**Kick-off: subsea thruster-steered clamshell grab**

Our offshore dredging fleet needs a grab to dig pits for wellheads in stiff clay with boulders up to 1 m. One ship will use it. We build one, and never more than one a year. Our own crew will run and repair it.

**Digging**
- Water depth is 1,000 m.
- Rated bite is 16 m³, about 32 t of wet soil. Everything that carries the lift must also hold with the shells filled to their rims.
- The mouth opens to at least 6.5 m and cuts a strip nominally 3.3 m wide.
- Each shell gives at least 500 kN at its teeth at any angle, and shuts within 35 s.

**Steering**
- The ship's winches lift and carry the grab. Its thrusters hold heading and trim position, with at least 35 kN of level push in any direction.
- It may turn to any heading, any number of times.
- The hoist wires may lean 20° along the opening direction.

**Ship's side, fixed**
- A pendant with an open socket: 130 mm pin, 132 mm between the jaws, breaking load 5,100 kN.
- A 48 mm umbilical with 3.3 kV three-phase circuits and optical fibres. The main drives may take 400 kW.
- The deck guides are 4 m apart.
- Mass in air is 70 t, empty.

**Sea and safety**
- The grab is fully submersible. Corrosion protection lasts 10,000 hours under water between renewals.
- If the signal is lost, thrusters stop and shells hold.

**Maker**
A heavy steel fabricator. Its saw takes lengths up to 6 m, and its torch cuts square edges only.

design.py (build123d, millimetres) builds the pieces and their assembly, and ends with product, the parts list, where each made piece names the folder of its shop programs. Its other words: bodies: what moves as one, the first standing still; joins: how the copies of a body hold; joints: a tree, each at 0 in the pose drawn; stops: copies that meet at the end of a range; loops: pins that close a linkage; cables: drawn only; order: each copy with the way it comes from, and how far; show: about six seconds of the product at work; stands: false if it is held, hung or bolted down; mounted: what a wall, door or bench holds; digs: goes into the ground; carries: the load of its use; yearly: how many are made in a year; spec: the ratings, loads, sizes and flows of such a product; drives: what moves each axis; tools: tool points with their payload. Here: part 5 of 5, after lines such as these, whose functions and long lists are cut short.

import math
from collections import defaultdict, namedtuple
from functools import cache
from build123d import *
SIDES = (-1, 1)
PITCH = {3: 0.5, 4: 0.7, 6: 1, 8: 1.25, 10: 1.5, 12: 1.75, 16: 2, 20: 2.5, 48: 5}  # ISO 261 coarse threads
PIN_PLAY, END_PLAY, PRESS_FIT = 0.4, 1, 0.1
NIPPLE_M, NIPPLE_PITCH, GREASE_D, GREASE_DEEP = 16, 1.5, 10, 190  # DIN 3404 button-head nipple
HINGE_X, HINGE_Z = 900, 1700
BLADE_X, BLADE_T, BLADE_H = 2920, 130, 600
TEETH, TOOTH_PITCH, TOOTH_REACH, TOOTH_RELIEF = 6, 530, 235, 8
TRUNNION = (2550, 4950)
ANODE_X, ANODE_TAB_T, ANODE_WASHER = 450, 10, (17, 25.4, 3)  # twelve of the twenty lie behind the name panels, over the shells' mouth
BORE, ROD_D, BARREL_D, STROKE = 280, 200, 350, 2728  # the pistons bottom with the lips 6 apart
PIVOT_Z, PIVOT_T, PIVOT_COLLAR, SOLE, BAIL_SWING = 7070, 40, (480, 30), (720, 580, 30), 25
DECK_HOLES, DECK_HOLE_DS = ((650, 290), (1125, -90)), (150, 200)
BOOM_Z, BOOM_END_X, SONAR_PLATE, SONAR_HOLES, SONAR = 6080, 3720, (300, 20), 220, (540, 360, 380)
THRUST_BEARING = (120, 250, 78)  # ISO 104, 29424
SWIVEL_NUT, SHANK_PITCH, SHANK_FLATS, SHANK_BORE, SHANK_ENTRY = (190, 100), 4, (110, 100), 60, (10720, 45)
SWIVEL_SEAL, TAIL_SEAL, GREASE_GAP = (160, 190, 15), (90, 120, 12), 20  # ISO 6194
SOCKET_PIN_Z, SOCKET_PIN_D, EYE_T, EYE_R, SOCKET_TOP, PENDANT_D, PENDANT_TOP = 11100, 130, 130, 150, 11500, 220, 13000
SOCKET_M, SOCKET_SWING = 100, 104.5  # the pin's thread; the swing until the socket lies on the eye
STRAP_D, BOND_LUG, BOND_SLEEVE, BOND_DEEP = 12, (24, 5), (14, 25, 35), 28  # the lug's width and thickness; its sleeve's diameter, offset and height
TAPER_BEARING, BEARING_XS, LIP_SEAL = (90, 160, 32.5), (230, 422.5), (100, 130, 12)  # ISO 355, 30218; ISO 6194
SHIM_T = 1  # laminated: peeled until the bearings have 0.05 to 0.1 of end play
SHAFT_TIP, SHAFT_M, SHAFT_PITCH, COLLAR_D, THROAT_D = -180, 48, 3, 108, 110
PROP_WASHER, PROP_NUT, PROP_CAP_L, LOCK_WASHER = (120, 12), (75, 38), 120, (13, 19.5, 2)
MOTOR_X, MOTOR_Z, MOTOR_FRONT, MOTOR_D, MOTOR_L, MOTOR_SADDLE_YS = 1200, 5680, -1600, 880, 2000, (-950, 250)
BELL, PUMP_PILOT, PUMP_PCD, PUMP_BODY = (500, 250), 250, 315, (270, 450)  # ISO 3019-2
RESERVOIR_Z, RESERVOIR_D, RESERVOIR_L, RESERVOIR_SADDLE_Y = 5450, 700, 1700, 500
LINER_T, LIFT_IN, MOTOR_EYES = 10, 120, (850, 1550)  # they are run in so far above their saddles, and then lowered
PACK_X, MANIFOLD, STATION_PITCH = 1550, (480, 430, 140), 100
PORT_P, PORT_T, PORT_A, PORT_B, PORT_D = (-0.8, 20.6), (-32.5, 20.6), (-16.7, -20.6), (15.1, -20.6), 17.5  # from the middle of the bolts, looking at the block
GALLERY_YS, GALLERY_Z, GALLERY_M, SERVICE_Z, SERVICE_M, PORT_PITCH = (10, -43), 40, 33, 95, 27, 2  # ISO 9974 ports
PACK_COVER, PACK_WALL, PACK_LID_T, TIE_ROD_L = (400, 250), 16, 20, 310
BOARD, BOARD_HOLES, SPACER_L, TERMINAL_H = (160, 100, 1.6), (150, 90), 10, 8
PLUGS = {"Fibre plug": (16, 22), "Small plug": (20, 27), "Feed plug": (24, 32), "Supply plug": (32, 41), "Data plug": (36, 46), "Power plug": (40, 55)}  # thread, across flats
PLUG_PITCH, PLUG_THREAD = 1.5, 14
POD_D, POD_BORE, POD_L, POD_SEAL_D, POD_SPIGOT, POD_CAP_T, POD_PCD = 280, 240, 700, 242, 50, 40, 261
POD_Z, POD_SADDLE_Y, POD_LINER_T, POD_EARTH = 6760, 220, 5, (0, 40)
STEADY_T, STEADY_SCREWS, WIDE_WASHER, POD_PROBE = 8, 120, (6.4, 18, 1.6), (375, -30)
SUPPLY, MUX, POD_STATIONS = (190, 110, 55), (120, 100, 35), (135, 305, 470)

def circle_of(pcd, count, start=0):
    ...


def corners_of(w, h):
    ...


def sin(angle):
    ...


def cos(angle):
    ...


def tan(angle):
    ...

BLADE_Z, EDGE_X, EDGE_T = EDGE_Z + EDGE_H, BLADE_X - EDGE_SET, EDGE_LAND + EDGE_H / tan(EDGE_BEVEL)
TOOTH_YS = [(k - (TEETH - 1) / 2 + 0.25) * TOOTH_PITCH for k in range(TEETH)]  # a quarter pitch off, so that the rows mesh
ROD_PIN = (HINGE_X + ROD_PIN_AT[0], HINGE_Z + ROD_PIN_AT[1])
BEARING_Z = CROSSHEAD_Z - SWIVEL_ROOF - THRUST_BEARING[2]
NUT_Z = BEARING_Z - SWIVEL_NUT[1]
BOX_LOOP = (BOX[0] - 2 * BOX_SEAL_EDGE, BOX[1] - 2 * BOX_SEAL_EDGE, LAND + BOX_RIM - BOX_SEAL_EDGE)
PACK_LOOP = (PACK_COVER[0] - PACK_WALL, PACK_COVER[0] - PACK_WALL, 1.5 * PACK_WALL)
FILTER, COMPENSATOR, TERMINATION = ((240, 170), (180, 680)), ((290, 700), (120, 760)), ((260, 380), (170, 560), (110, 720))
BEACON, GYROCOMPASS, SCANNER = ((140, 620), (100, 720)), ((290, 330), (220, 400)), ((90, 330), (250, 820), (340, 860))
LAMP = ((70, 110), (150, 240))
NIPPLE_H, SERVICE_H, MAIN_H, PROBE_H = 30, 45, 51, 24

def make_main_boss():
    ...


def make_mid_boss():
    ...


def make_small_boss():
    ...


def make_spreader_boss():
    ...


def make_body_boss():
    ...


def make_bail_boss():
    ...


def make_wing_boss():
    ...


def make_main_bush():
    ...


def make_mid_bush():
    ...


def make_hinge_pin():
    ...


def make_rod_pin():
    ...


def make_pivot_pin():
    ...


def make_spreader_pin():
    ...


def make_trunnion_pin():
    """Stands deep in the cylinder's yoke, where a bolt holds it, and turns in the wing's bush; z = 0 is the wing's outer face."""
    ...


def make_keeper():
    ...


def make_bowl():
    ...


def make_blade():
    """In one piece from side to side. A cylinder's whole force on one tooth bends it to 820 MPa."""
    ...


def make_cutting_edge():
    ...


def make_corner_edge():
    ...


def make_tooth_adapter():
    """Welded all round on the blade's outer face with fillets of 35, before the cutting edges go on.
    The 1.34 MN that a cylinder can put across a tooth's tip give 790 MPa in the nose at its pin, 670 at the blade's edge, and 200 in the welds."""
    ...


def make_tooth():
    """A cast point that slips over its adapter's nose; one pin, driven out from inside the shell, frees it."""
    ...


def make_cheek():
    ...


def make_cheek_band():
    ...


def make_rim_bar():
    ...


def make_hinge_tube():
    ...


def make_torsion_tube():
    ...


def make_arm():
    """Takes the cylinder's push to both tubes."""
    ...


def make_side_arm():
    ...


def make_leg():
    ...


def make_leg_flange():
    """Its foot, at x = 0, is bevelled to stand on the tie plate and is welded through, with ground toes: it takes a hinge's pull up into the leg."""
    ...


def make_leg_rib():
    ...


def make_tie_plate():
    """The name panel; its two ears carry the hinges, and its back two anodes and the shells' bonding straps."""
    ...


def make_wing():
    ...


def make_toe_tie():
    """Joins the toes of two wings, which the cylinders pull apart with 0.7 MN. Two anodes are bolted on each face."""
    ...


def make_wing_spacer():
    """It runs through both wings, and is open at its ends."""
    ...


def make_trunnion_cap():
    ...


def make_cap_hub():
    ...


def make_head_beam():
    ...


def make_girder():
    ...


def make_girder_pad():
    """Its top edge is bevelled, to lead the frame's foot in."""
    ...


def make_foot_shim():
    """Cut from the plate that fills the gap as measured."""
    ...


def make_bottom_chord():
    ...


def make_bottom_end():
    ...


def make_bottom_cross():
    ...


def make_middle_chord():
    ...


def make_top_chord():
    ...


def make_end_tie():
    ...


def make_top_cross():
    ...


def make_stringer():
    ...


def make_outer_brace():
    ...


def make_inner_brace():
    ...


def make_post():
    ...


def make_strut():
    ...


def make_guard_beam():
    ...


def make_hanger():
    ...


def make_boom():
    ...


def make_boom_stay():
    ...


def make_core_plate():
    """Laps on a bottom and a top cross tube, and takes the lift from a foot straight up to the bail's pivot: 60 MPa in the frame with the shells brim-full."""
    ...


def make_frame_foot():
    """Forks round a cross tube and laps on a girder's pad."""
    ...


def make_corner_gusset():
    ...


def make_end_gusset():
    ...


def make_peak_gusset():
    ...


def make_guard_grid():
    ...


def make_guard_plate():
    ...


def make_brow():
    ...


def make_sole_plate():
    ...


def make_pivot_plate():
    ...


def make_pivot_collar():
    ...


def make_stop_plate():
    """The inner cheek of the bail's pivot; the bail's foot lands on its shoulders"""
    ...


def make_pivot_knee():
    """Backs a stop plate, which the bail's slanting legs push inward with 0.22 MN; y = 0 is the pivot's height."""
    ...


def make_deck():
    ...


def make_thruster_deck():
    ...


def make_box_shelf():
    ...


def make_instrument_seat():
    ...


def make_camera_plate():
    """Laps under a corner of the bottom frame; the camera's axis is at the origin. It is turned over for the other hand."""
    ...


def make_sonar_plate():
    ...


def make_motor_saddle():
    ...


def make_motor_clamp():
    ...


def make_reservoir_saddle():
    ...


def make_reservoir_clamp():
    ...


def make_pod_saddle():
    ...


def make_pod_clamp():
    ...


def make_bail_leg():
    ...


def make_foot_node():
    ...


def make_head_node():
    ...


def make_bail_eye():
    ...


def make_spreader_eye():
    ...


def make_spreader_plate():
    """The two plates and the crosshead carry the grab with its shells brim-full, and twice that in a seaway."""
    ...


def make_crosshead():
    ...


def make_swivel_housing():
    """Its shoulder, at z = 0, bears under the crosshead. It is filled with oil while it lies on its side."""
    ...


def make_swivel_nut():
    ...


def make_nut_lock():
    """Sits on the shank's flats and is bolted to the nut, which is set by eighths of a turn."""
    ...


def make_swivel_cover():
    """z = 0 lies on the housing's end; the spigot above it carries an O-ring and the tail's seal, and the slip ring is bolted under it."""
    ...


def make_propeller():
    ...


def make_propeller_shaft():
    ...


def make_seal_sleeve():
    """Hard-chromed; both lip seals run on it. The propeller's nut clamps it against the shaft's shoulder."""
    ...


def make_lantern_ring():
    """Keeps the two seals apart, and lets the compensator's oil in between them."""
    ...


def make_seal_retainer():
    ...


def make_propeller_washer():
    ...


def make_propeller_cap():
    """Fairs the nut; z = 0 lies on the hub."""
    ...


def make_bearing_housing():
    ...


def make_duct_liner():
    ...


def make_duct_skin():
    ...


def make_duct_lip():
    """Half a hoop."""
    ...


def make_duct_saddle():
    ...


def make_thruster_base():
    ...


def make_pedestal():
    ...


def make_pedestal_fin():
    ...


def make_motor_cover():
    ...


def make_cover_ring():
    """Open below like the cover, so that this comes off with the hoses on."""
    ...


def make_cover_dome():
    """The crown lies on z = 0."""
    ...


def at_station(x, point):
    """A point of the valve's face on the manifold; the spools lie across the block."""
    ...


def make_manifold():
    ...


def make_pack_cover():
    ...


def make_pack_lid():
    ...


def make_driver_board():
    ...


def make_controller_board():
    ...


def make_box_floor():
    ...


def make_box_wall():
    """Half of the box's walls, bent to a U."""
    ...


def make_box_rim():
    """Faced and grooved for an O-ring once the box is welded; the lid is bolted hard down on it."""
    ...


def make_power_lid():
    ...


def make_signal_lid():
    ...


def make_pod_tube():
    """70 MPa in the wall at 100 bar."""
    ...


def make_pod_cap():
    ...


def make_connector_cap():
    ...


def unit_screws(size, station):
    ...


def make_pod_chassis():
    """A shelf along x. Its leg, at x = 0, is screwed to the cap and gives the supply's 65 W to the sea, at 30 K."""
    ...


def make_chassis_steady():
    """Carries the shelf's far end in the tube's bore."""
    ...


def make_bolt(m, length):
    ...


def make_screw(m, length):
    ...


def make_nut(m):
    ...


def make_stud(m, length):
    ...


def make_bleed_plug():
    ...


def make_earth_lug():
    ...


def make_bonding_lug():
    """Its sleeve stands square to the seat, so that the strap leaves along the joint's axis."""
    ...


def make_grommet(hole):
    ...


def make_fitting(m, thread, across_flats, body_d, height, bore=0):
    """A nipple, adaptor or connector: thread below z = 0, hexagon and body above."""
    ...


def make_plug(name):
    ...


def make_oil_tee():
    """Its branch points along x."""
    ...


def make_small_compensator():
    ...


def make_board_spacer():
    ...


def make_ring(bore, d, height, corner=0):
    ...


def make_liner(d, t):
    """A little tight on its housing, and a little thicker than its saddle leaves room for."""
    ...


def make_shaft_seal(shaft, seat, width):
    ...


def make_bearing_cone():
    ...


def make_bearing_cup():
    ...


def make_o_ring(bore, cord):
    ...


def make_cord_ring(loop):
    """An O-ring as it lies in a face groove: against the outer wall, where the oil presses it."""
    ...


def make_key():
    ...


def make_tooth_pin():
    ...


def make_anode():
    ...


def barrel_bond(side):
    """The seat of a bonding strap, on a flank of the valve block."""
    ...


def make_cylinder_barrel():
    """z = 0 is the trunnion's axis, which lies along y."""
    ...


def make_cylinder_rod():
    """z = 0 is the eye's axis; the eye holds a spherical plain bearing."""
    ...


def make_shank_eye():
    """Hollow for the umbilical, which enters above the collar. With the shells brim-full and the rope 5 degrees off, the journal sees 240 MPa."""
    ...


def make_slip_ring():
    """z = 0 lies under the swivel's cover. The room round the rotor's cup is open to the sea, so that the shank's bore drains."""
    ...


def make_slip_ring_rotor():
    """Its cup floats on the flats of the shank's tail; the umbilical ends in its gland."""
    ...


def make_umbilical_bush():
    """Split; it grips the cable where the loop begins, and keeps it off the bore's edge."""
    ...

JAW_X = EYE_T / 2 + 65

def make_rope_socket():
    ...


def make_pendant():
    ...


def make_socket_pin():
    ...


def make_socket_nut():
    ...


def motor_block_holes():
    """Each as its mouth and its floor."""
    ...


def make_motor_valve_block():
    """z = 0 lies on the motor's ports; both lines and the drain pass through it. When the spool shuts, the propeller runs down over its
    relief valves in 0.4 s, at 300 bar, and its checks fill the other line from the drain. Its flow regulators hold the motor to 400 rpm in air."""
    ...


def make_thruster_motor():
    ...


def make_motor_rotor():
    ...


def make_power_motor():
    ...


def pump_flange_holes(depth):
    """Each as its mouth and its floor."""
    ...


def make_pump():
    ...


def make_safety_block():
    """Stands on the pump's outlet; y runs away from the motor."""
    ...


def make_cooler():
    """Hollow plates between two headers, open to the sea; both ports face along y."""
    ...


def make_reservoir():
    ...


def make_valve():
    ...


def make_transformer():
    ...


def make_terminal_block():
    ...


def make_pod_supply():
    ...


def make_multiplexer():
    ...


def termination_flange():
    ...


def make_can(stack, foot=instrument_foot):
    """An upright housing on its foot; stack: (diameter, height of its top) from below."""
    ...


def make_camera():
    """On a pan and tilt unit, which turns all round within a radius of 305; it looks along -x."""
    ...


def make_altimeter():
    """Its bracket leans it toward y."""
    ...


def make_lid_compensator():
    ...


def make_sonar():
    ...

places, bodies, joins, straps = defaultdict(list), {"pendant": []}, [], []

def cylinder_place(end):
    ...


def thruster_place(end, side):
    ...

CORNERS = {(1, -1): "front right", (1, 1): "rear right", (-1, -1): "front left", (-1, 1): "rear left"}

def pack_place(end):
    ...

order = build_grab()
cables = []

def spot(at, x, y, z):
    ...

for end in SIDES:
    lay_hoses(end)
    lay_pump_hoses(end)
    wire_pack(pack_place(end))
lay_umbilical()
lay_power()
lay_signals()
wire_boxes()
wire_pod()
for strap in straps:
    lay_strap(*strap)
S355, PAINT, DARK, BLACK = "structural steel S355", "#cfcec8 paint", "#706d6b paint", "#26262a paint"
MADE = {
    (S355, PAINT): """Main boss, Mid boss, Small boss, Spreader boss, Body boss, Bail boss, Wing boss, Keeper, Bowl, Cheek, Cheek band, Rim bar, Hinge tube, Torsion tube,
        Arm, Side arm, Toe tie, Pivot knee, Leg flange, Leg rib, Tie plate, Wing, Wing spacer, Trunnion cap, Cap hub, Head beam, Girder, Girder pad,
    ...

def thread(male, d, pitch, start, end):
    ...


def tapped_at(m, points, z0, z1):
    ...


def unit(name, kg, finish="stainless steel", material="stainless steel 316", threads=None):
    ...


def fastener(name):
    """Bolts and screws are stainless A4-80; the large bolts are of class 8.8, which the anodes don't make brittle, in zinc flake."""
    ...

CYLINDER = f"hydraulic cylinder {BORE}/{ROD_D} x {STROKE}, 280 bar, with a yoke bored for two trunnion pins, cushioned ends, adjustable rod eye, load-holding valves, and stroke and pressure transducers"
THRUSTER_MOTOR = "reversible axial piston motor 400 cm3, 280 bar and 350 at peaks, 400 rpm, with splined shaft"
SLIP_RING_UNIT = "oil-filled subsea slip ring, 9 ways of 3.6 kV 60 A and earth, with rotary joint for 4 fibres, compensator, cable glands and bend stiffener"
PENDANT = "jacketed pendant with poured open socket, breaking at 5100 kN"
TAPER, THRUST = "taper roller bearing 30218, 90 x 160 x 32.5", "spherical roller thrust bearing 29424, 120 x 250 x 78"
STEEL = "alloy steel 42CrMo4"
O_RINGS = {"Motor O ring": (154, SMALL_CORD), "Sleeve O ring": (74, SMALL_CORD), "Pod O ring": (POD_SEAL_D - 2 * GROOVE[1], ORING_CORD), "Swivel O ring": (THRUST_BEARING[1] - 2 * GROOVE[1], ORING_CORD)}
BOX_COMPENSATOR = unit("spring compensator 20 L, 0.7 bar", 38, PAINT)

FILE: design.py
PLUG_KINDS = {  # what each passes, and its kg
    "Fibre plug": ("optical, 4 single-mode fibres", 0.15),
    "Small plug": ("600 V 25 A", 0.22),
    "Feed plug": ("5 contacts, 600 V 25 A", 0.35),
    "Supply plug": ("4 contacts, 60 V 50 A", 0.8),
    "Data plug": ("48 contacts, for video, Ethernet and serial lines", 1.2),
    "Power plug": ("3.6 kV 100 A", 1.6),
}
BOUGHT = {
    "Cylinder barrel": unit(CYLINDER, 1850, "#8f878b paint", STEEL, [thread(False, 12, PITCH[12], *(spot(barrel_bond(side), 0, 0, z) for z in (0, -BOND_DEEP))) for side in SIDES]),
    "Cylinder rod": unit(CYLINDER, 1020, "chrome", STEEL),
    "Thruster motor": unit(THRUSTER_MOTOR, 80, DARK, "ductile iron", [thread(False, 12, PITCH[12], *hole) for hole in motor_block_holes()]),
    "Motor rotor": unit(THRUSTER_MOTOR, 35, "steel", STEEL),
    "Motor valve block": unit("flange-on motor valve block, 350 bar: two cross-port relief valves 300 bar, two anti-cavitation check valves, two flow regulators 160 L/min, with port O-rings", 12, DARK, "ductile iron"),
    "Slip ring": unit(SLIP_RING_UNIT, 50, BLACK),
    "Slip ring rotor": unit(SLIP_RING_UNIT, 20),
    "Umbilical bush": unit("split rubber cable bush 48 x 90 x 110, with bell mouth", 0.6, "black rubber", "rubber EPDM"),
    "Tooth pin": unit("tooth lock pin 32 x 175, centre-grooved, 30 HRC", 1.1, "blackened steel", STEEL),
    "Bearing cup": unit(TAPER, 0.9, "steel", "bearing steel 100Cr6"),
    "Bearing cone": unit(TAPER, 1.7, "steel", "bearing steel 100Cr6"),
    "Thrust race": unit(THRUST, 7, "steel", "bearing steel 100Cr6"),
    "Thrust rollers": unit(THRUST, 10, "steel", "bearing steel 100Cr6"),
    "Oil seal": unit("shaft seal ISO 6194 100 x 130 x 12, nitrile", 0.1, "black rubber", "rubber NBR"),
    "Sea seal": unit("shaft seal ISO 6194 100 x 130 x 12, PTFE lip", 0.12, "white plastic", "PTFE"),
    "Swivel seal": unit("shaft seal ISO 6194 160 x 190 x 15, nitrile", 0.2, "black rubber", "rubber NBR"),
    "Tail seal": unit("shaft seal ISO 6194 90 x 120 x 12, nitrile", 0.09, "black rubber", "rubber NBR"),
    "Small grommet": unit("rubber grommet for a hole of 150", 0.15, "black rubber", "rubber EPDM"),
    "Large grommet": unit("rubber grommet for a hole of 200", 0.2, "black rubber", "rubber EPDM"),
    "Bearing shim": unit("laminated shim ring 145 x 159.5 x 1", 0.03),
    **{name: {"bought": f"ORING {bore:g}x{cord}", "material": "rubber NBR"} for name, (bore, cord) in O_RINGS.items()},
    "Pack O ring": unit("O-ring 470 x 5, nitrile", 0.04, "black rubber", "rubber NBR"),
    "Box O ring": unit("O-ring 820 x 5, nitrile", 0.06, "black rubber", "rubber NBR"),
    "Motor liner": unit("rubber sleeve 880 x 900 x 50", 1.6, "black rubber", "rubber EPDM"),
    "Reservoir liner": unit("rubber sleeve 700 x 720 x 50", 1.3, "black rubber", "rubber EPDM"),
    "Pod liner": unit("rubber sleeve 280 x 290 x 50", 0.27, "black rubber", "rubber EPDM"),
    "Earth lug": unit("earth ring lug M6 with captive toothed lock washer", 0.005, "brass", "brass C360"),
    "Bonding lug": unit("tinned copper ring lug M12 for 25 mm2, angled 90 degrees, with sealing sleeve and captive toothed lock washer", 0.04, "tin", "copper"),
    "Anode lock washer": unit("wedge lock washer pair for M16, DIN 25201-4", 0.007),
    "Lock washer": unit("wedge lock washer pair for M12, DIN 25201-4", 0.003),
    "Wide washer": unit("large washer ISO 7093 M6, A4", 0.003),
    "Key": unit("parallel key DIN 6885 A 22 x 14 x 180", 0.42),

    "Power motor": unit("oil-filled submersible motor 3.3 kV 200 kW, 1480 rpm, with compensator, bell housing and coupling", 2200, "#e2d8de paint", "stainless steel 316", tapped_at(20, circle_of(PUMP_PCD, 4, 45), MOTOR_L + BELL[1], MOTOR_L + BELL[1] - 40)),
    "Pump": unit("pressure-compensated axial piston pump 250 cm3, 280 bar, 350 L/min", 190, DARK, "ductile iron", [thread(False, 16, PITCH[16], *hole) for hole in pump_flange_holes(32)]),
    "Safety block": unit("pump safety block ISO 6162-2 DN 38, 400 L/min: relief valve 310 bar, check valve, unloading valve 24 V 0.8 A, pressure and temperature transducers", 40, DARK, "ductile iron"),
    "Cooler": unit("subsea plate oil cooler 4.6 m2, 80 kW at 45 K, 400 L/min, with bypass valve", 120, "#a9aaa6 paint"),
    "Reservoir": unit("compensated oil reservoir 500 L with a rolling diaphragm that sweeps 250 L and level transducer, filled", 720, "#a9aaa6 paint"),
    "Valve": unit("proportional directional valve ISO 4401-07, 24 V 0.8 A, 460 L/min, internally piloted, with port O-rings", 13, "blackened steel", "ductile iron"),
    "Filter": unit("pressure filter 420 bar, 400 L/min", 65, "#a9aaa6 paint"),
    "Compensator": unit("spring compensator 25 L, 0.7 bar, with level transducer", 45, PAINT),
    "Lid compensator": BOX_COMPENSATOR,
    "Box compensator": BOX_COMPENSATOR,
    "Small compensator": unit("screw-in spring compensator 2.5 L, 0.7 bar, on a stud ISO 9974-2 M27 x 2 with face seal, with filling valve and level rod", 5, PAINT, threads=[thread(True, SERVICE_M, PORT_PITCH, 0, -16)]),
    "Umbilical termination": unit("umbilical termination with bend restrictor: supply inlet connector with keyed outlets for two motors, 3.3 kV 60 A, for the instruments, 3.3 kV 10 A, and for the fibres", 120, "#8f918d paint"),
    "Beacon": unit("acoustic position beacon with depth gauge, 24 V 0.5 A", 14, "#8f918d paint"),
    "Gyrocompass": unit("subsea gyrocompass with pitch and roll, 24 V 0.8 A", 32, PAINT, "titanium grade 2"),
    "Scanning sonar": unit("scanning sonar on its stalk, 24 V 1 A", 40, PAINT, "titanium grade 2"),
    "Altimeter": unit("acoustic altimeter on a tilt bracket, beam of 6 degrees, 24 V 0.2 A", 8, PAINT, "titanium grade 2"),
    "Camera": unit("subsea camera on a pan and tilt unit, 24 V 1 A", 16, "#a9aaa6 paint", "titanium grade 2"),
    "Lamp": unit("subsea LED lamp 24 V 60 W", 5, "#a9aaa6 paint", "titanium grade 2"),
    "Multibeam sonar": unit("multibeam sonar head, 24 V 3 A", 85, "#dcd6d6 paint", "titanium grade 2", tapped_at(16, corners_of(SONAR_HOLES, SONAR_HOLES), 0, 35)),
    "Transformer": unit("oil-immersed transformer 3.3 kV to 230 V, 3 kVA, with fuses", 55, "blackened steel", "electrical steel M400-50A"),
    "Power terminals": unit("fused terminal block 3.6 kV 10 A, with earth bar and water probe", 6, "grey plastic", "copper"),  # copper bars on insulators
    "Signal terminals": unit("fused terminal block 24 V 30 A, 48 ways, with water probe", 2, "grey plastic", "copper"),
    "Pod supply": unit("power supply 230 V to 24 V 30 A", 1.5, "aluminium", "aluminium 5052-H32", tapped_at(4, unit_screws(SUPPLY, 0), 0, 10)),
    "Multiplexer": unit("fibre multiplexer for video, Ethernet and serial lines, 24 V 0.5 A", 0.4, "aluminium", "aluminium 5052-H32", tapped_at(4, unit_screws(MUX, 0), 0, 10)),
    "Anode": unit("bolt-on aluminium anode 25 kg", 27, "aluminium", "aluminium A356"),
    "Shank eye": unit("forged hollow shank eye 200 t, M120 x 4, with hard-chromed journal and tail", 240, PAINT, STEEL, [thread(True, THRUST_BEARING[0], SHANK_PITCH, NUT_Z + 2, BEARING_Z + 10)]),
    "Rope socket": unit(PENDANT, 140, PAINT, "cast steel"),
    "Pendant": unit(PENDANT, 70, "#e8e66c plastic", "TPU"),
    "Socket pin": unit("safety bolt 130 mm for an open socket", 54, PAINT, STEEL, [thread(True, SOCKET_M, SHANK_PITCH, -2 * JAW_X, -2 * JAW_X - 110)]),
    "Socket nut": unit("lock nut M100 x 4", 6.5, PAINT, STEEL, [thread(False, SOCKET_M, SHANK_PITCH, 0, 80)]),
    "Grease nipple": unit("button-head grease nipple DIN 3404 M16 x 1.5", 0.03, threads=[thread(True, NIPPLE_M, NIPPLE_PITCH, 0, -8)]),
    "Oil nipple": unit("hose adaptor with taper thread DIN 158 M16 x 1.5", 0.05, threads=[thread(True, NIPPLE_M, NIPPLE_PITCH, 0, -12)]),
    "Oil tee": unit("hose tee with taper thread DIN 158 M16 x 1.5", 0.12, threads=[thread(True, NIPPLE_M, NIPPLE_PITCH, 0, -12)]),
    "Relief valve": unit("subsea relief and vent valve 1 bar, M16 x 1.5 with O-ring", 0.1, threads=[thread(True, NIPPLE_M, NIPPLE_PITCH, 0, -12)]),
    "Vent plug": unit("vent plug M16 x 1.5 with O-ring, 100 bar", 0.05, threads=[thread(True, NIPPLE_M, NIPPLE_PITCH, 0, -12)]),
    "Water probe": unit("screw-in water probe M6, two-wire", 0.01, "grey plastic", threads=[thread(True, 6, PITCH[6], 0, -8)]),
    "Bleed plug": unit("taper plug DIN 906 M16 x 1.5", 0.012, threads=[thread(True, NIPPLE_M, NIPPLE_PITCH, 0, -10)]),
    "Service adaptor": unit("hose adaptor ISO 9974-2 M27 x 2, with face seal", 0.2, threads=[thread(True, SERVICE_M, PORT_PITCH, 0, -16)]),
    "Main adaptor": unit("hose adaptor ISO 9974-2 M33 x 2, with face seal", 0.33, threads=[thread(True, GALLERY_M, PORT_PITCH, 0, -16)]),
    **{name: unit(f"keyed subsea bulkhead connector M{PLUGS[name][0]} x 1.5 with O-ring and plug, {kind}", kg, "black rubber", threads=[thread(True, PLUGS[name][0], PLUG_PITCH, 0, -PLUG_THREAD)]) for name, (kind, kg) in PLUG_KINDS.items()},
    "Board spacer": unit("hexagon spacer M3 x 10, male and female", 0.002, "brass", "brass C360", [thread(True, 3, PITCH[3], 0, -5), thread(False, 3, PITCH[3], SPACER_L, SPACER_L - 6)]),
    "Tie rod": unit(f"stud M12 x {TIE_ROD_L}, threaded at both ends, A4", 0.26, threads=[thread(True, 12, PITCH[12], 0, -30), thread(True, 12, PITCH[12], 20 - TIE_ROD_L, -TIE_ROD_L)]),
    "Nut M12": {"bought": "ISO7040 M12", "finish": "stainless steel", "material": "stainless steel 316"},
    "Nut M48": unit("self-locking nut M48 x 3, A4", 0.95, threads=[thread(False, SHAFT_M, SHAFT_PITCH, 0, PROP_NUT[1])]),
}
pieces = {name: {"folder": name.lower().replace(" ", "_"), "material": material, "finish": finish} for (material, finish), names in MADE.items() for name in map(str.strip, names.split(","))}
pieces |= BOUGHT | {name: fastener(name) for name in places if name.startswith(("Bolt ", "Screw "))}
pieces["Swivel nut"]["threads"] = [thread(False, THRUST_BEARING[0], SHANK_PITCH, 0, SWIVEL_NUT[1])]

# ---------------------------------------------------------------- how it moves

SHELLS, HANGING_PLUMB = {"right": 1, "left": -1}, {"socket": 0, "bail": 0}
SOIL_KG, BRIM_KG = 16000, 36000  # in each shell: half of the rated bite, 16 m3 of wet clay, and of the 36 m3 that they hold to their rims
# The ship's winches, which hoist and carry the grab, are left out
# The pull of the wires holds socket and bail; the bail's range ends just short of the guards. The swivel turns all round, with the slip ring.
joints = [
    {"name": "socket", "type": "hinge", "on": "pendant", "moves": "stem", "at": [0, 0, SOCKET_PIN_Z], "axis": [1, 0, 0], "range": [-SOCKET_SWING, SOCKET_SWING], "holds_by": "load"},
    {"name": "swivel", "type": "hinge", "on": "stem", "moves": "bail", "at": [0, 0, BEARING_Z], "axis": [0, 0, 1]},
    {"name": "bail", "type": "hinge", "on": "bail", "moves": "frame", "at": [0, 0, PIVOT_Z], "axis": [0, 1, 0], "range": [-BAIL_SWING, BAIL_SWING], "holds_by": "load"},
]
stops = [{"joint": "bail", "at": side * BAIL_SWING, "between": ["Foot node-1", "Stop plate-2"]} for side in SIDES]
stops += [{"joint": "socket", "at": side * SOCKET_SWING, "between": ["Rope socket-1", "Shank eye-1"]} for side in SIDES]
loops, drives = [], []
for number, (name, end) in enumerate(SHELLS.items(), 1):
    trunnion, rod_pin = [end * TRUNNION[0], 0, TRUNNION[1]], [end * ROD_PIN[0], 0, ROD_PIN[1]]
    joints += [  # a shell shuts through 79.2 degrees, and its barrel rocks through 17.5 degrees
        {"name": f"{name} shell", "type": "hinge", "on": "frame", "moves": f"{name} shell", "at": [end * HINGE_X, 0, HINGE_Z], "axis": [0, end, 0]},
        {"name": f"{name} trunnion", "type": "hinge", "on": "frame", "moves": f"{name} barrel", "at": trunnion, "axis": [0, end, 0]},
        {"name": f"{name} rod", "type": "slide", "on": f"{name} barrel", "moves": f"{name} rod", "at": rod_pin, "axis": list(-Plane(cylinder_place(end)).z_dir), "range": [0, STROKE], "after": HANGING_PLUMB},
    ]
    loops.append({"between": [f"{name} rod", f"{name} shell"], "at": rod_pin, "axis": [0, 1, 0]})
    cylinder = [f"Cylinder barrel-{number}", f"Cylinder rod-{number}"]
    stops += [{"joint": f"{name} rod", "at": at, "between": cylinder} for at in (0, STROKE)]
    # 280 bar on the piston; the relief valves open at 320 bar; 350 L/min turns a shell through its 79 degrees in 29 s.
    # The ratings are for shutting, and opening has half of them; the brake is the load-holding valves
    drives.append({"joint": f"{name} rod", "by": cylinder, "rated": 1720000, "peak": 1970000, "speed": 94, "brake": True})
for number, (corner, name) in enumerate(CORNERS.items(), 1):
    axes = Plane(thruster_place(*corner))
    joints.append({"name": f"{name} propeller", "type": "hinge", "on": "frame", "moves": f"{name} propeller", "at": list(axes.origin), "axis": list(axes.x_dir)})
    # 400 cm3 at 280 bar, less friction. The propeller takes this torque at about 380 rpm, 160 L/min, and then pushes 20 kN.
    drives.append({"joint": f"{name} propeller", "by": [f"Thruster motor-{number}", f"Motor rotor-{number}"], "rated": 1600, "peak": 1700, "speed": 2280})


def propellers(*turns):
    return {f"{name} propeller": 360 * n for name, n in zip(CORNERS.values(), turns)}


def rods(travel):
    return {f"{name} rod": travel for name in SHELLS}


def oil_way(start, end):
    """Through the right valve pack's block, between two points of it."""
    return {"of": "hydraulic oil", "bar": 280, "in": list(spot(pack_place(1), *start)), "out": list(spot(pack_place(1), *end)), "bore": 16}


def valve_port(port):
    return (*at_station(0, port), MANIFOLD[2] - 5)


flows = [oil_way((5 - MANIFOLD[0] / 2, y, GALLERY_Z), valve_port(port)) for y, port in zip(GALLERY_YS, (PORT_P, PORT_T))]
flows += [oil_way(valve_port(port), (at_station(0, port)[0], side * (MANIFOLD[1] / 2 - 5), SERVICE_Z)) for side, port in zip(SIDES, (PORT_A, PORT_B))]

# The system's pressure; a boulder of 1 m between the teeth, 70 degrees from open; and one tooth that hooks a boulder as the bite begins
loads = [{"in": "Manifold-1", "bar": 280}]
loads += [{"on": "Tooth-3", "newtons": newtons, "way": [cos(angle), 0, sin(angle)], "at": [HINGE_X + EDGE_X + TOOTH_REACH * tan(TOOTH_RELIEF), TOOTH_YS[2], 0]} for newtons, angle in ((1000000, 70), (1340000, 0))]


def copies(name, piece):
    return [at * piece for at in places[name]]


if __name__ == "__main__":
    assembly = Compound(children=[
        *copies("Leg", make_leg()),  # Leg
        *copies("Head beam", make_head_beam()),  # Head beam
        *copies("Toe tie", make_toe_tie()),  # Toe tie
        *copies("Tie plate", make_tie_plate()),  # Tie plate
        *copies("Leg rib", make_leg_rib()),  # Leg rib
        *copies("Leg flange", make_leg_flange()),  # Leg flange
        *copies("Wing", make_wing()),  # Wing
        *copies("Wing boss", make_wing_boss()),  # Wing boss
        *copies("Body boss", make_body_boss()),  # Body boss
        *copies("Wing spacer", make_wing_spacer()),  # Wing spacer
        *copies("Girder", make_girder()),  # Girder
        *copies("Girder pad", make_girder_pad()),  # Girder pad
        *copies("Main bush", make_main_bush()),  # Main bush
        *copies("Anode", make_anode()),  # Anode
        *copies("Anode lock washer", make_ring(*ANODE_WASHER)),  # Anode lock washer
        *copies("Bonding lug", make_bonding_lug()),  # Bonding lug
        *copies("Torsion tube", make_torsion_tube()),  # Torsion tube
        *copies("Arm", make_arm()),  # Arm
        *copies("Mid boss", make_mid_boss()),  # Mid boss
        *copies("Hinge tube", make_hinge_tube()),  # Hinge tube
        *copies("Side arm", make_side_arm()),  # Side arm
        *copies("Main boss", make_main_boss()),  # Main boss
        *copies("Cheek", make_cheek()),  # Cheek
        *copies("Cheek band", make_cheek_band()),  # Cheek band
        *copies("Rim bar", make_rim_bar()),  # Rim bar
        *copies("Bowl", make_bowl()),  # Bowl
        *copies("Blade", make_blade()),  # Blade
        *copies("Cutting edge", make_cutting_edge()),  # Cutting edge
        *copies("Corner edge", make_corner_edge()),  # Corner edge
        *copies("Tooth adapter", make_tooth_adapter()),  # Tooth adapter
        *copies("Tooth", make_tooth()),  # Tooth
        *copies("Tooth pin", make_tooth_pin()),  # Tooth pin
        *copies("Hinge pin", make_hinge_pin()),  # Hinge pin
        *copies("Keeper", make_keeper()),  # Keeper
        *copies("Grease nipple", make_fitting(NIPPLE_M, 8, 22, 22, 13)),  # Grease nipple
        *copies("Cylinder barrel", make_cylinder_barrel()),  # Cylinder barrel
        *copies("Cylinder rod", make_cylinder_rod()),  # Cylinder rod
        *copies("Trunnion pin", make_trunnion_pin()),  # Trunnion pin
        *copies("Trunnion cap", make_trunnion_cap()),  # Trunnion cap
        *copies("Cap hub", make_cap_hub()),  # Cap hub
        *copies("Rod pin", make_rod_pin()),  # Rod pin
        *copies("Bottom chord", make_bottom_chord()),  # Bottom chord
        *copies("Bottom end", make_bottom_end()),  # Bottom end
        *copies("Bottom cross", make_bottom_cross()),  # Bottom cross
        *copies("Frame foot", make_frame_foot()),  # Frame foot
        *copies("Camera plate", make_camera_plate()),  # Camera plate
        *copies("Foot shim", make_foot_shim()),  # Foot shim
        *copies("Motor saddle", make_motor_saddle()),  # Motor saddle
        *copies("Reservoir saddle", make_reservoir_saddle()),  # Reservoir saddle
        *copies("Outer brace", make_outer_brace()),  # Outer brace
        *copies("Inner brace", make_inner_brace()),  # Inner brace
        *copies("Middle chord", make_middle_chord()),  # Middle chord
        *copies("Top chord", make_top_chord()),  # Top chord
        *copies("End tie", make_end_tie()),  # End tie
        *copies("Top cross", make_top_cross()),  # Top cross
        *copies("Core plate", make_core_plate()),  # Core plate
        *copies("Stringer", make_stringer()),  # Stringer
        *copies("Hanger", make_hanger()),  # Hanger
        *copies("Thruster deck", make_thruster_deck()),  # Thruster deck
        *copies("Box shelf", make_box_shelf()),  # Box shelf
        *copies("Boom stay", make_boom_stay()),  # Boom stay
        *copies("Boom", make_boom()),  # Boom
        *copies("Sonar plate", make_sonar_plate()),  # Sonar plate
        *copies("Deck", make_deck()),  # Deck
        *copies("Pod saddle", make_pod_saddle()),  # Pod saddle
        *copies("Instrument seat", make_instrument_seat()),  # Instrument seat
        *copies("Sole plate", make_sole_plate()),  # Sole plate
        *copies("Stop plate", make_stop_plate()),  # Stop plate
        *copies("Pivot knee", make_pivot_knee()),  # Pivot knee
        *copies("Post", make_post()),  # Post
        *copies("Strut", make_strut()),  # Strut
        *copies("Corner gusset", make_corner_gusset()),  # Corner gusset
        *copies("Peak gusset", make_peak_gusset()),  # Peak gusset
        *copies("End gusset", make_end_gusset()),  # End gusset
        *copies("Pivot plate", make_pivot_plate()),  # Pivot plate
        *copies("Pivot collar", make_pivot_collar()),  # Pivot collar
        *copies("Guard beam", make_guard_beam()),  # Guard beam
        *copies("Brow", make_brow()),  # Brow
        *copies("Guard grid", make_guard_grid()),  # Guard grid
        *copies("Guard plate", make_guard_plate()),  # Guard plate
        *copies("Duct liner", make_duct_liner()),  # Duct liner
        *copies("Duct lip", make_duct_lip()),  # Duct lip
        *copies("Duct skin", make_duct_skin()),  # Duct skin
        *copies("Thruster base", make_thruster_base()),  # Thruster base
        *copies("Duct saddle", make_duct_saddle()),  # Duct saddle
        *copies("Pedestal", make_pedestal()),  # Pedestal
        *copies("Pedestal fin", make_pedestal_fin()),  # Pedestal fin
        *copies("Propeller shaft", make_propeller_shaft()),  # Propeller shaft
        *copies("Bearing cup", make_bearing_cup()),  # Bearing cup
        *copies("Bearing cone", make_bearing_cone()),  # Bearing cone
        *copies("Bearing housing", make_bearing_housing()),  # Bearing housing
        *copies("Bearing shim", make_ring(TAPER_BEARING[1] - 15, TAPER_BEARING[1] - 0.5, SHIM_T)),  # Bearing shim
        *copies("Bleed plug", make_bleed_plug()),  # Bleed plug
        *copies("Sleeve O ring", make_o_ring(*O_RINGS["Sleeve O ring"])),  # Sleeve O ring
        *copies("Seal sleeve", make_seal_sleeve()),  # Seal sleeve
        *copies("Oil seal", make_shaft_seal(*LIP_SEAL)),  # Oil seal
        *copies("Sea seal", make_shaft_seal(*LIP_SEAL)),  # Sea seal
        *copies("Lantern ring", make_lantern_ring()),  # Lantern ring
        *copies("Seal retainer", make_seal_retainer()),  # Seal retainer
        *copies("Key", make_key()),  # Key
        *copies("Thruster motor", make_thruster_motor()),  # Thruster motor
        *copies("Motor rotor", make_motor_rotor()),  # Motor rotor
        *copies("Motor valve block", make_motor_valve_block()),  # Motor valve block
        *copies("Motor O ring", make_o_ring(*O_RINGS["Motor O ring"])),  # Motor O ring
        *copies("Motor cover", make_motor_cover()),  # Motor cover
        *copies("Cover ring", make_cover_ring()),  # Cover ring
        *copies("Cover dome", make_cover_dome()),  # Cover dome
        *copies("Oil nipple", make_fitting(NIPPLE_M, 12, 22, 16, NIPPLE_H, 8)),  # Oil nipple
        *copies("Oil tee", make_oil_tee()),  # Oil tee
        *copies("Propeller", make_propeller()),  # Propeller
        *copies("Propeller washer", make_propeller_washer()),  # Propeller washer
        *copies("Propeller cap", make_propeller_cap()),  # Propeller cap
        *copies("Lock washer", make_ring(*LOCK_WASHER)),  # Lock washer
        *copies("Wide washer", make_ring(*WIDE_WASHER)),  # Wide washer
        *copies("Reservoir", make_reservoir()),  # Reservoir
        *copies("Reservoir liner", make_liner(RESERVOIR_D, LINER_T)),  # Reservoir liner
        *copies("Reservoir clamp", make_reservoir_clamp()),  # Reservoir clamp
        *copies("Motor clamp", make_motor_clamp()),  # Motor clamp
        *copies("Power motor", make_power_motor()),  # Power motor
        *copies("Pump", make_pump()),  # Pump
        *copies("Motor liner", make_liner(MOTOR_D, LINER_T)),  # Motor liner
        *copies("Safety block", make_safety_block()),  # Safety block
        *copies("Manifold", make_manifold()),  # Manifold
        *copies("Valve", make_valve()),  # Valve
        *copies("Service adaptor", make_fitting(SERVICE_M, 16, 36, 33, SERVICE_H, 20)),  # Service adaptor
        *copies("Main adaptor", make_fitting(GALLERY_M, 16, 41, 39, MAIN_H, 26)),  # Main adaptor
        *copies("Tie rod", make_stud(12, TIE_ROD_L)),  # Tie rod
        *copies("Water probe", make_fitting(6, 8, 10, 8, PROBE_H)),  # Water probe
        *copies("Pack O ring", make_cord_ring(PACK_LOOP)),  # Pack O ring
        *copies("Pack cover", make_pack_cover()),  # Pack cover
        *copies("Pack lid", make_pack_lid()),  # Pack lid
        *copies("Small plug", make_plug("Small plug")),  # Small plug
        *copies("Relief valve", make_fitting(NIPPLE_M, 12, 22, 20, 45)),  # Relief valve
        *copies("Small compensator", make_small_compensator()),  # Small compensator
        *copies("Board spacer", make_board_spacer()),  # Board spacer
        *copies("Driver board", make_driver_board()),  # Driver board
        *copies("Box floor", make_box_floor()),  # Box floor
        *copies("Box wall", make_box_wall()),  # Box wall
        *copies("Box rim", make_box_rim()),  # Box rim
        *copies("Signal terminals", make_terminal_block()),  # Signal terminals
        *copies("Earth lug", make_earth_lug()),  # Earth lug
        *copies("Box O ring", make_cord_ring(BOX_LOOP)),  # Box O ring
        *copies("Signal lid", make_signal_lid()),  # Signal lid
        *copies("Power terminals", make_terminal_block()),  # Power terminals
        *copies("Transformer", make_transformer()),  # Transformer
        *copies("Power lid", make_power_lid()),  # Power lid
        *copies("Power plug", make_plug("Power plug")),  # Power plug
        *copies("Feed plug", make_plug("Feed plug")),  # Feed plug
        *copies("Supply plug", make_plug("Supply plug")),  # Supply plug
        *copies("Data plug", make_plug("Data plug")),  # Data plug
        *copies("Fibre plug", make_plug("Fibre plug")),  # Fibre plug
        *copies("Lid compensator", make_lid_compensator()),  # Lid compensator
        *copies("Pod tube", make_pod_tube()),  # Pod tube
        *copies("Pod liner", make_liner(POD_D, POD_LINER_T)),  # Pod liner
        *copies("Connector cap", make_connector_cap()),  # Connector cap
        *copies("Pod O ring", make_o_ring(*O_RINGS["Pod O ring"])),  # Pod O ring
        *copies("Pod chassis", make_pod_chassis()),  # Pod chassis
        *copies("Pod supply", make_pod_supply()),  # Pod supply
        *copies("Multiplexer", make_multiplexer()),  # Multiplexer
        *copies("Controller board", make_controller_board()),  # Controller board
        *copies("Chassis steady", make_chassis_steady()),  # Chassis steady
        *copies("Pod cap", make_pod_cap()),  # Pod cap
        *copies("Vent plug", make_fitting(NIPPLE_M, 12, 22, 20, 24)),  # Vent plug
        *copies("Pod clamp", make_pod_clamp()),  # Pod clamp
        *copies("Filter", make_can(FILTER)),  # Filter
        *copies("Compensator", make_can(COMPENSATOR)),  # Compensator
        *copies("Cooler", make_cooler()),  # Cooler
        *copies("Box compensator", make_lid_compensator()),  # Box compensator
        *copies("Small grommet", make_grommet(DECK_HOLE_DS[0])),  # Small grommet
        *copies("Large grommet", make_grommet(DECK_HOLE_DS[1])),  # Large grommet
        *copies("Beacon", make_can(BEACON)),  # Beacon
        *copies("Umbilical termination", make_can(TERMINATION, termination_flange)),  # Umbilical termination
        *copies("Gyrocompass", make_can(GYROCOMPASS)),  # Gyrocompass
        *copies("Scanning sonar", make_can(SCANNER)),  # Scanning sonar
        *copies("Altimeter", make_altimeter()),  # Altimeter
        *copies("Camera", make_camera()),  # Camera
        *copies("Lamp", make_can(LAMP)),  # Lamp
        *copies("Multibeam sonar", make_sonar()),  # Multibeam sonar
        *copies("Foot node", make_foot_node()),  # Foot node
        *copies("Bail leg", make_bail_leg()),  # Bail leg
        *copies("Head node", make_head_node()),  # Head node
        *copies("Spreader eye", make_spreader_eye()),  # Spreader eye
        *copies("Small boss", make_small_boss()),  # Small boss
        *copies("Bail eye", make_bail_eye()),  # Bail eye
        *copies("Bail boss", make_bail_boss()),  # Bail boss
        *copies("Mid bush", make_mid_bush()),  # Mid bush
        *copies("Pivot pin", make_pivot_pin()),  # Pivot pin
        *copies("Crosshead", make_crosshead()),  # Crosshead
        *copies("Spreader plate", make_spreader_plate()),  # Spreader plate
        *copies("Spreader boss", make_spreader_boss()),  # Spreader boss
        *copies("Swivel housing", make_swivel_housing()),  # Swivel housing
        *copies("Swivel seal", make_shaft_seal(SWIVEL_SEAL[0] - 2 * PIN_PLAY, *SWIVEL_SEAL[1:])),  # Swivel seal
        *copies("Shank eye", make_shank_eye()),  # Shank eye
        *copies("Thrust race", make_ring(THRUST_BEARING[0] + 30, THRUST_BEARING[1], THRUST_BEARING[2] / 2, 4)),  # Thrust race
        *copies("Thrust rollers", make_ring(THRUST_BEARING[0], THRUST_BEARING[1] - 20, THRUST_BEARING[2] / 2)),  # Thrust rollers
        *copies("Swivel nut", make_swivel_nut()),  # Swivel nut
        *copies("Nut lock", make_nut_lock()),  # Nut lock
        *copies("Swivel cover", make_swivel_cover()),  # Swivel cover
        *copies("Tail seal", make_shaft_seal(*TAIL_SEAL)),  # Tail seal
        *copies("Swivel O ring", make_o_ring(*O_RINGS["Swivel O ring"])),  # Swivel O ring
        *copies("Slip ring", make_slip_ring()),  # Slip ring
        *copies("Slip ring rotor", make_slip_ring_rotor()),  # Slip ring rotor
        *copies("Umbilical bush", make_umbilical_bush()),  # Umbilical bush
        *copies("Spreader pin", make_spreader_pin()),  # Spreader pin
        *copies("Rope socket", make_rope_socket()),  # Rope socket
        *copies("Pendant", make_pendant()),  # Pendant
        *copies("Socket pin", make_socket_pin()),  # Socket pin
        *copies("Socket nut", make_socket_nut()),  # Socket nut
        *copies("Bolt M10x25", make_bolt(10, 25)),  # Bolt M10x25
        *copies("Bolt M10x35", make_bolt(10, 35)),  # Bolt M10x35
        *copies("Bolt M12x30", make_bolt(12, 30)),  # Bolt M12x30
        *copies("Bolt M12x35", make_bolt(12, 35)),  # Bolt M12x35
        *copies("Bolt M16x35", make_bolt(16, 35)),  # Bolt M16x35
        *copies("Bolt M16x45", make_bolt(16, 45)),  # Bolt M16x45
        *copies("Bolt M20x45", make_bolt(20, 45)),  # Bolt M20x45
        *copies("Bolt M20x55", make_bolt(20, 55)),  # Bolt M20x55
        *copies("Bolt M20x90", make_bolt(20, 90)),  # Bolt M20x90
        *copies("Bolt M48x110", make_bolt(48, 110)),  # Bolt M48x110
        *copies("Nut M12", make_nut(12)),  # Nut M12
        *copies("Nut M48", make_nut(48)),  # Nut M48
        *copies("Screw M3x6", make_screw(3, 6)),  # Screw M3x6
        *copies("Screw M4x20", make_screw(4, 20)),  # Screw M4x20
        *copies("Screw M6x8", make_screw(6, 8)),  # Screw M6x8
        *copies("Screw M6x12", make_screw(6, 12)),  # Screw M6x12
        *copies("Screw M6x20", make_screw(6, 20)),  # Screw M6x20
        *copies("Screw M6x55", make_screw(6, 55)),  # Screw M6x55
        *copies("Screw M8x30", make_screw(8, 30)),  # Screw M8x30
        *copies("Screw M8x55", make_screw(8, 55)),  # Screw M8x55
        *copies("Screw M10x55", make_screw(10, 55)),  # Screw M10x55
        *copies("Screw M10x60", make_screw(10, 60)),  # Screw M10x60
        *copies("Screw M12x80", make_screw(12, 80)),  # Screw M12x80
        *copies("Screw M12x100", make_screw(12, 100)),  # Screw M12x100
        *copies("Screw M12x200", make_screw(12, 200)),  # Screw M12x200
        *copies("Screw M16x55", make_screw(16, 55)),  # Screw M16x55
        *copies("Screw M16x65", make_screw(16, 65)),  # Screw M16x65
        *copies("Screw M16x160", make_screw(16, 160)),  # Screw M16x160
        *copies("Screw M20x60", make_screw(20, 60)),  # Screw M20x60
        *copies("Screw M20x120", make_screw(20, 120)),  # Screw M20x120
    ])

product = {
    "name": "Subsea thruster-steered clamshell grab",
    "yearly": 1,
    "pieces": pieces,
    "bodies": bodies,
    "joins": joins,
    "joints": joints,
    "loops": loops,
    "stops": stops,
    "drives": drives,
    "tools": [{"on": f"Blade-{number}", "at": [end * (HINGE_X + BLADE_X), 0, HINGE_Z + BLADE_Z], "payload_kg": SOIL_KG} for number, end in enumerate(SHELLS.values(), 1)],
    "cables": cables,
    "order": order,
    "show": [
        {"move": {"swivel": 30, **propellers(2, -2, -2, 2)}, "seconds": 1.5},
        {"move": {**rods(STROKE), **HANGING_PLUMB}, "seconds": 2},
        {"move": {"bail": 12, **rods(STROKE), **propellers(4, 0, -4, 0)}, "seconds": 1},
        {"move": {**rods(0), **HANGING_PLUMB}, "seconds": 1.5},
        {"move": {"swivel": 0, **propellers(2, 2, -2, -2)}, "seconds": 1},
    ],
    "stands": False,
    "mounted": ["Pendant-1"],
    "digs": [copy for name in SHELLS for copy in bodies[f"{name} shell"]],
    "carries": [{"on": [f"Bowl-{number}"], "newtons": BRIM_KG * 9.81} for number in (1, 2)],
    "spec": {"size": [None, 3300, None], "grams": 70000000, "volts": 3300, "watts": 400000, "ip": 68, "flows": flows, "loads": loads},
}
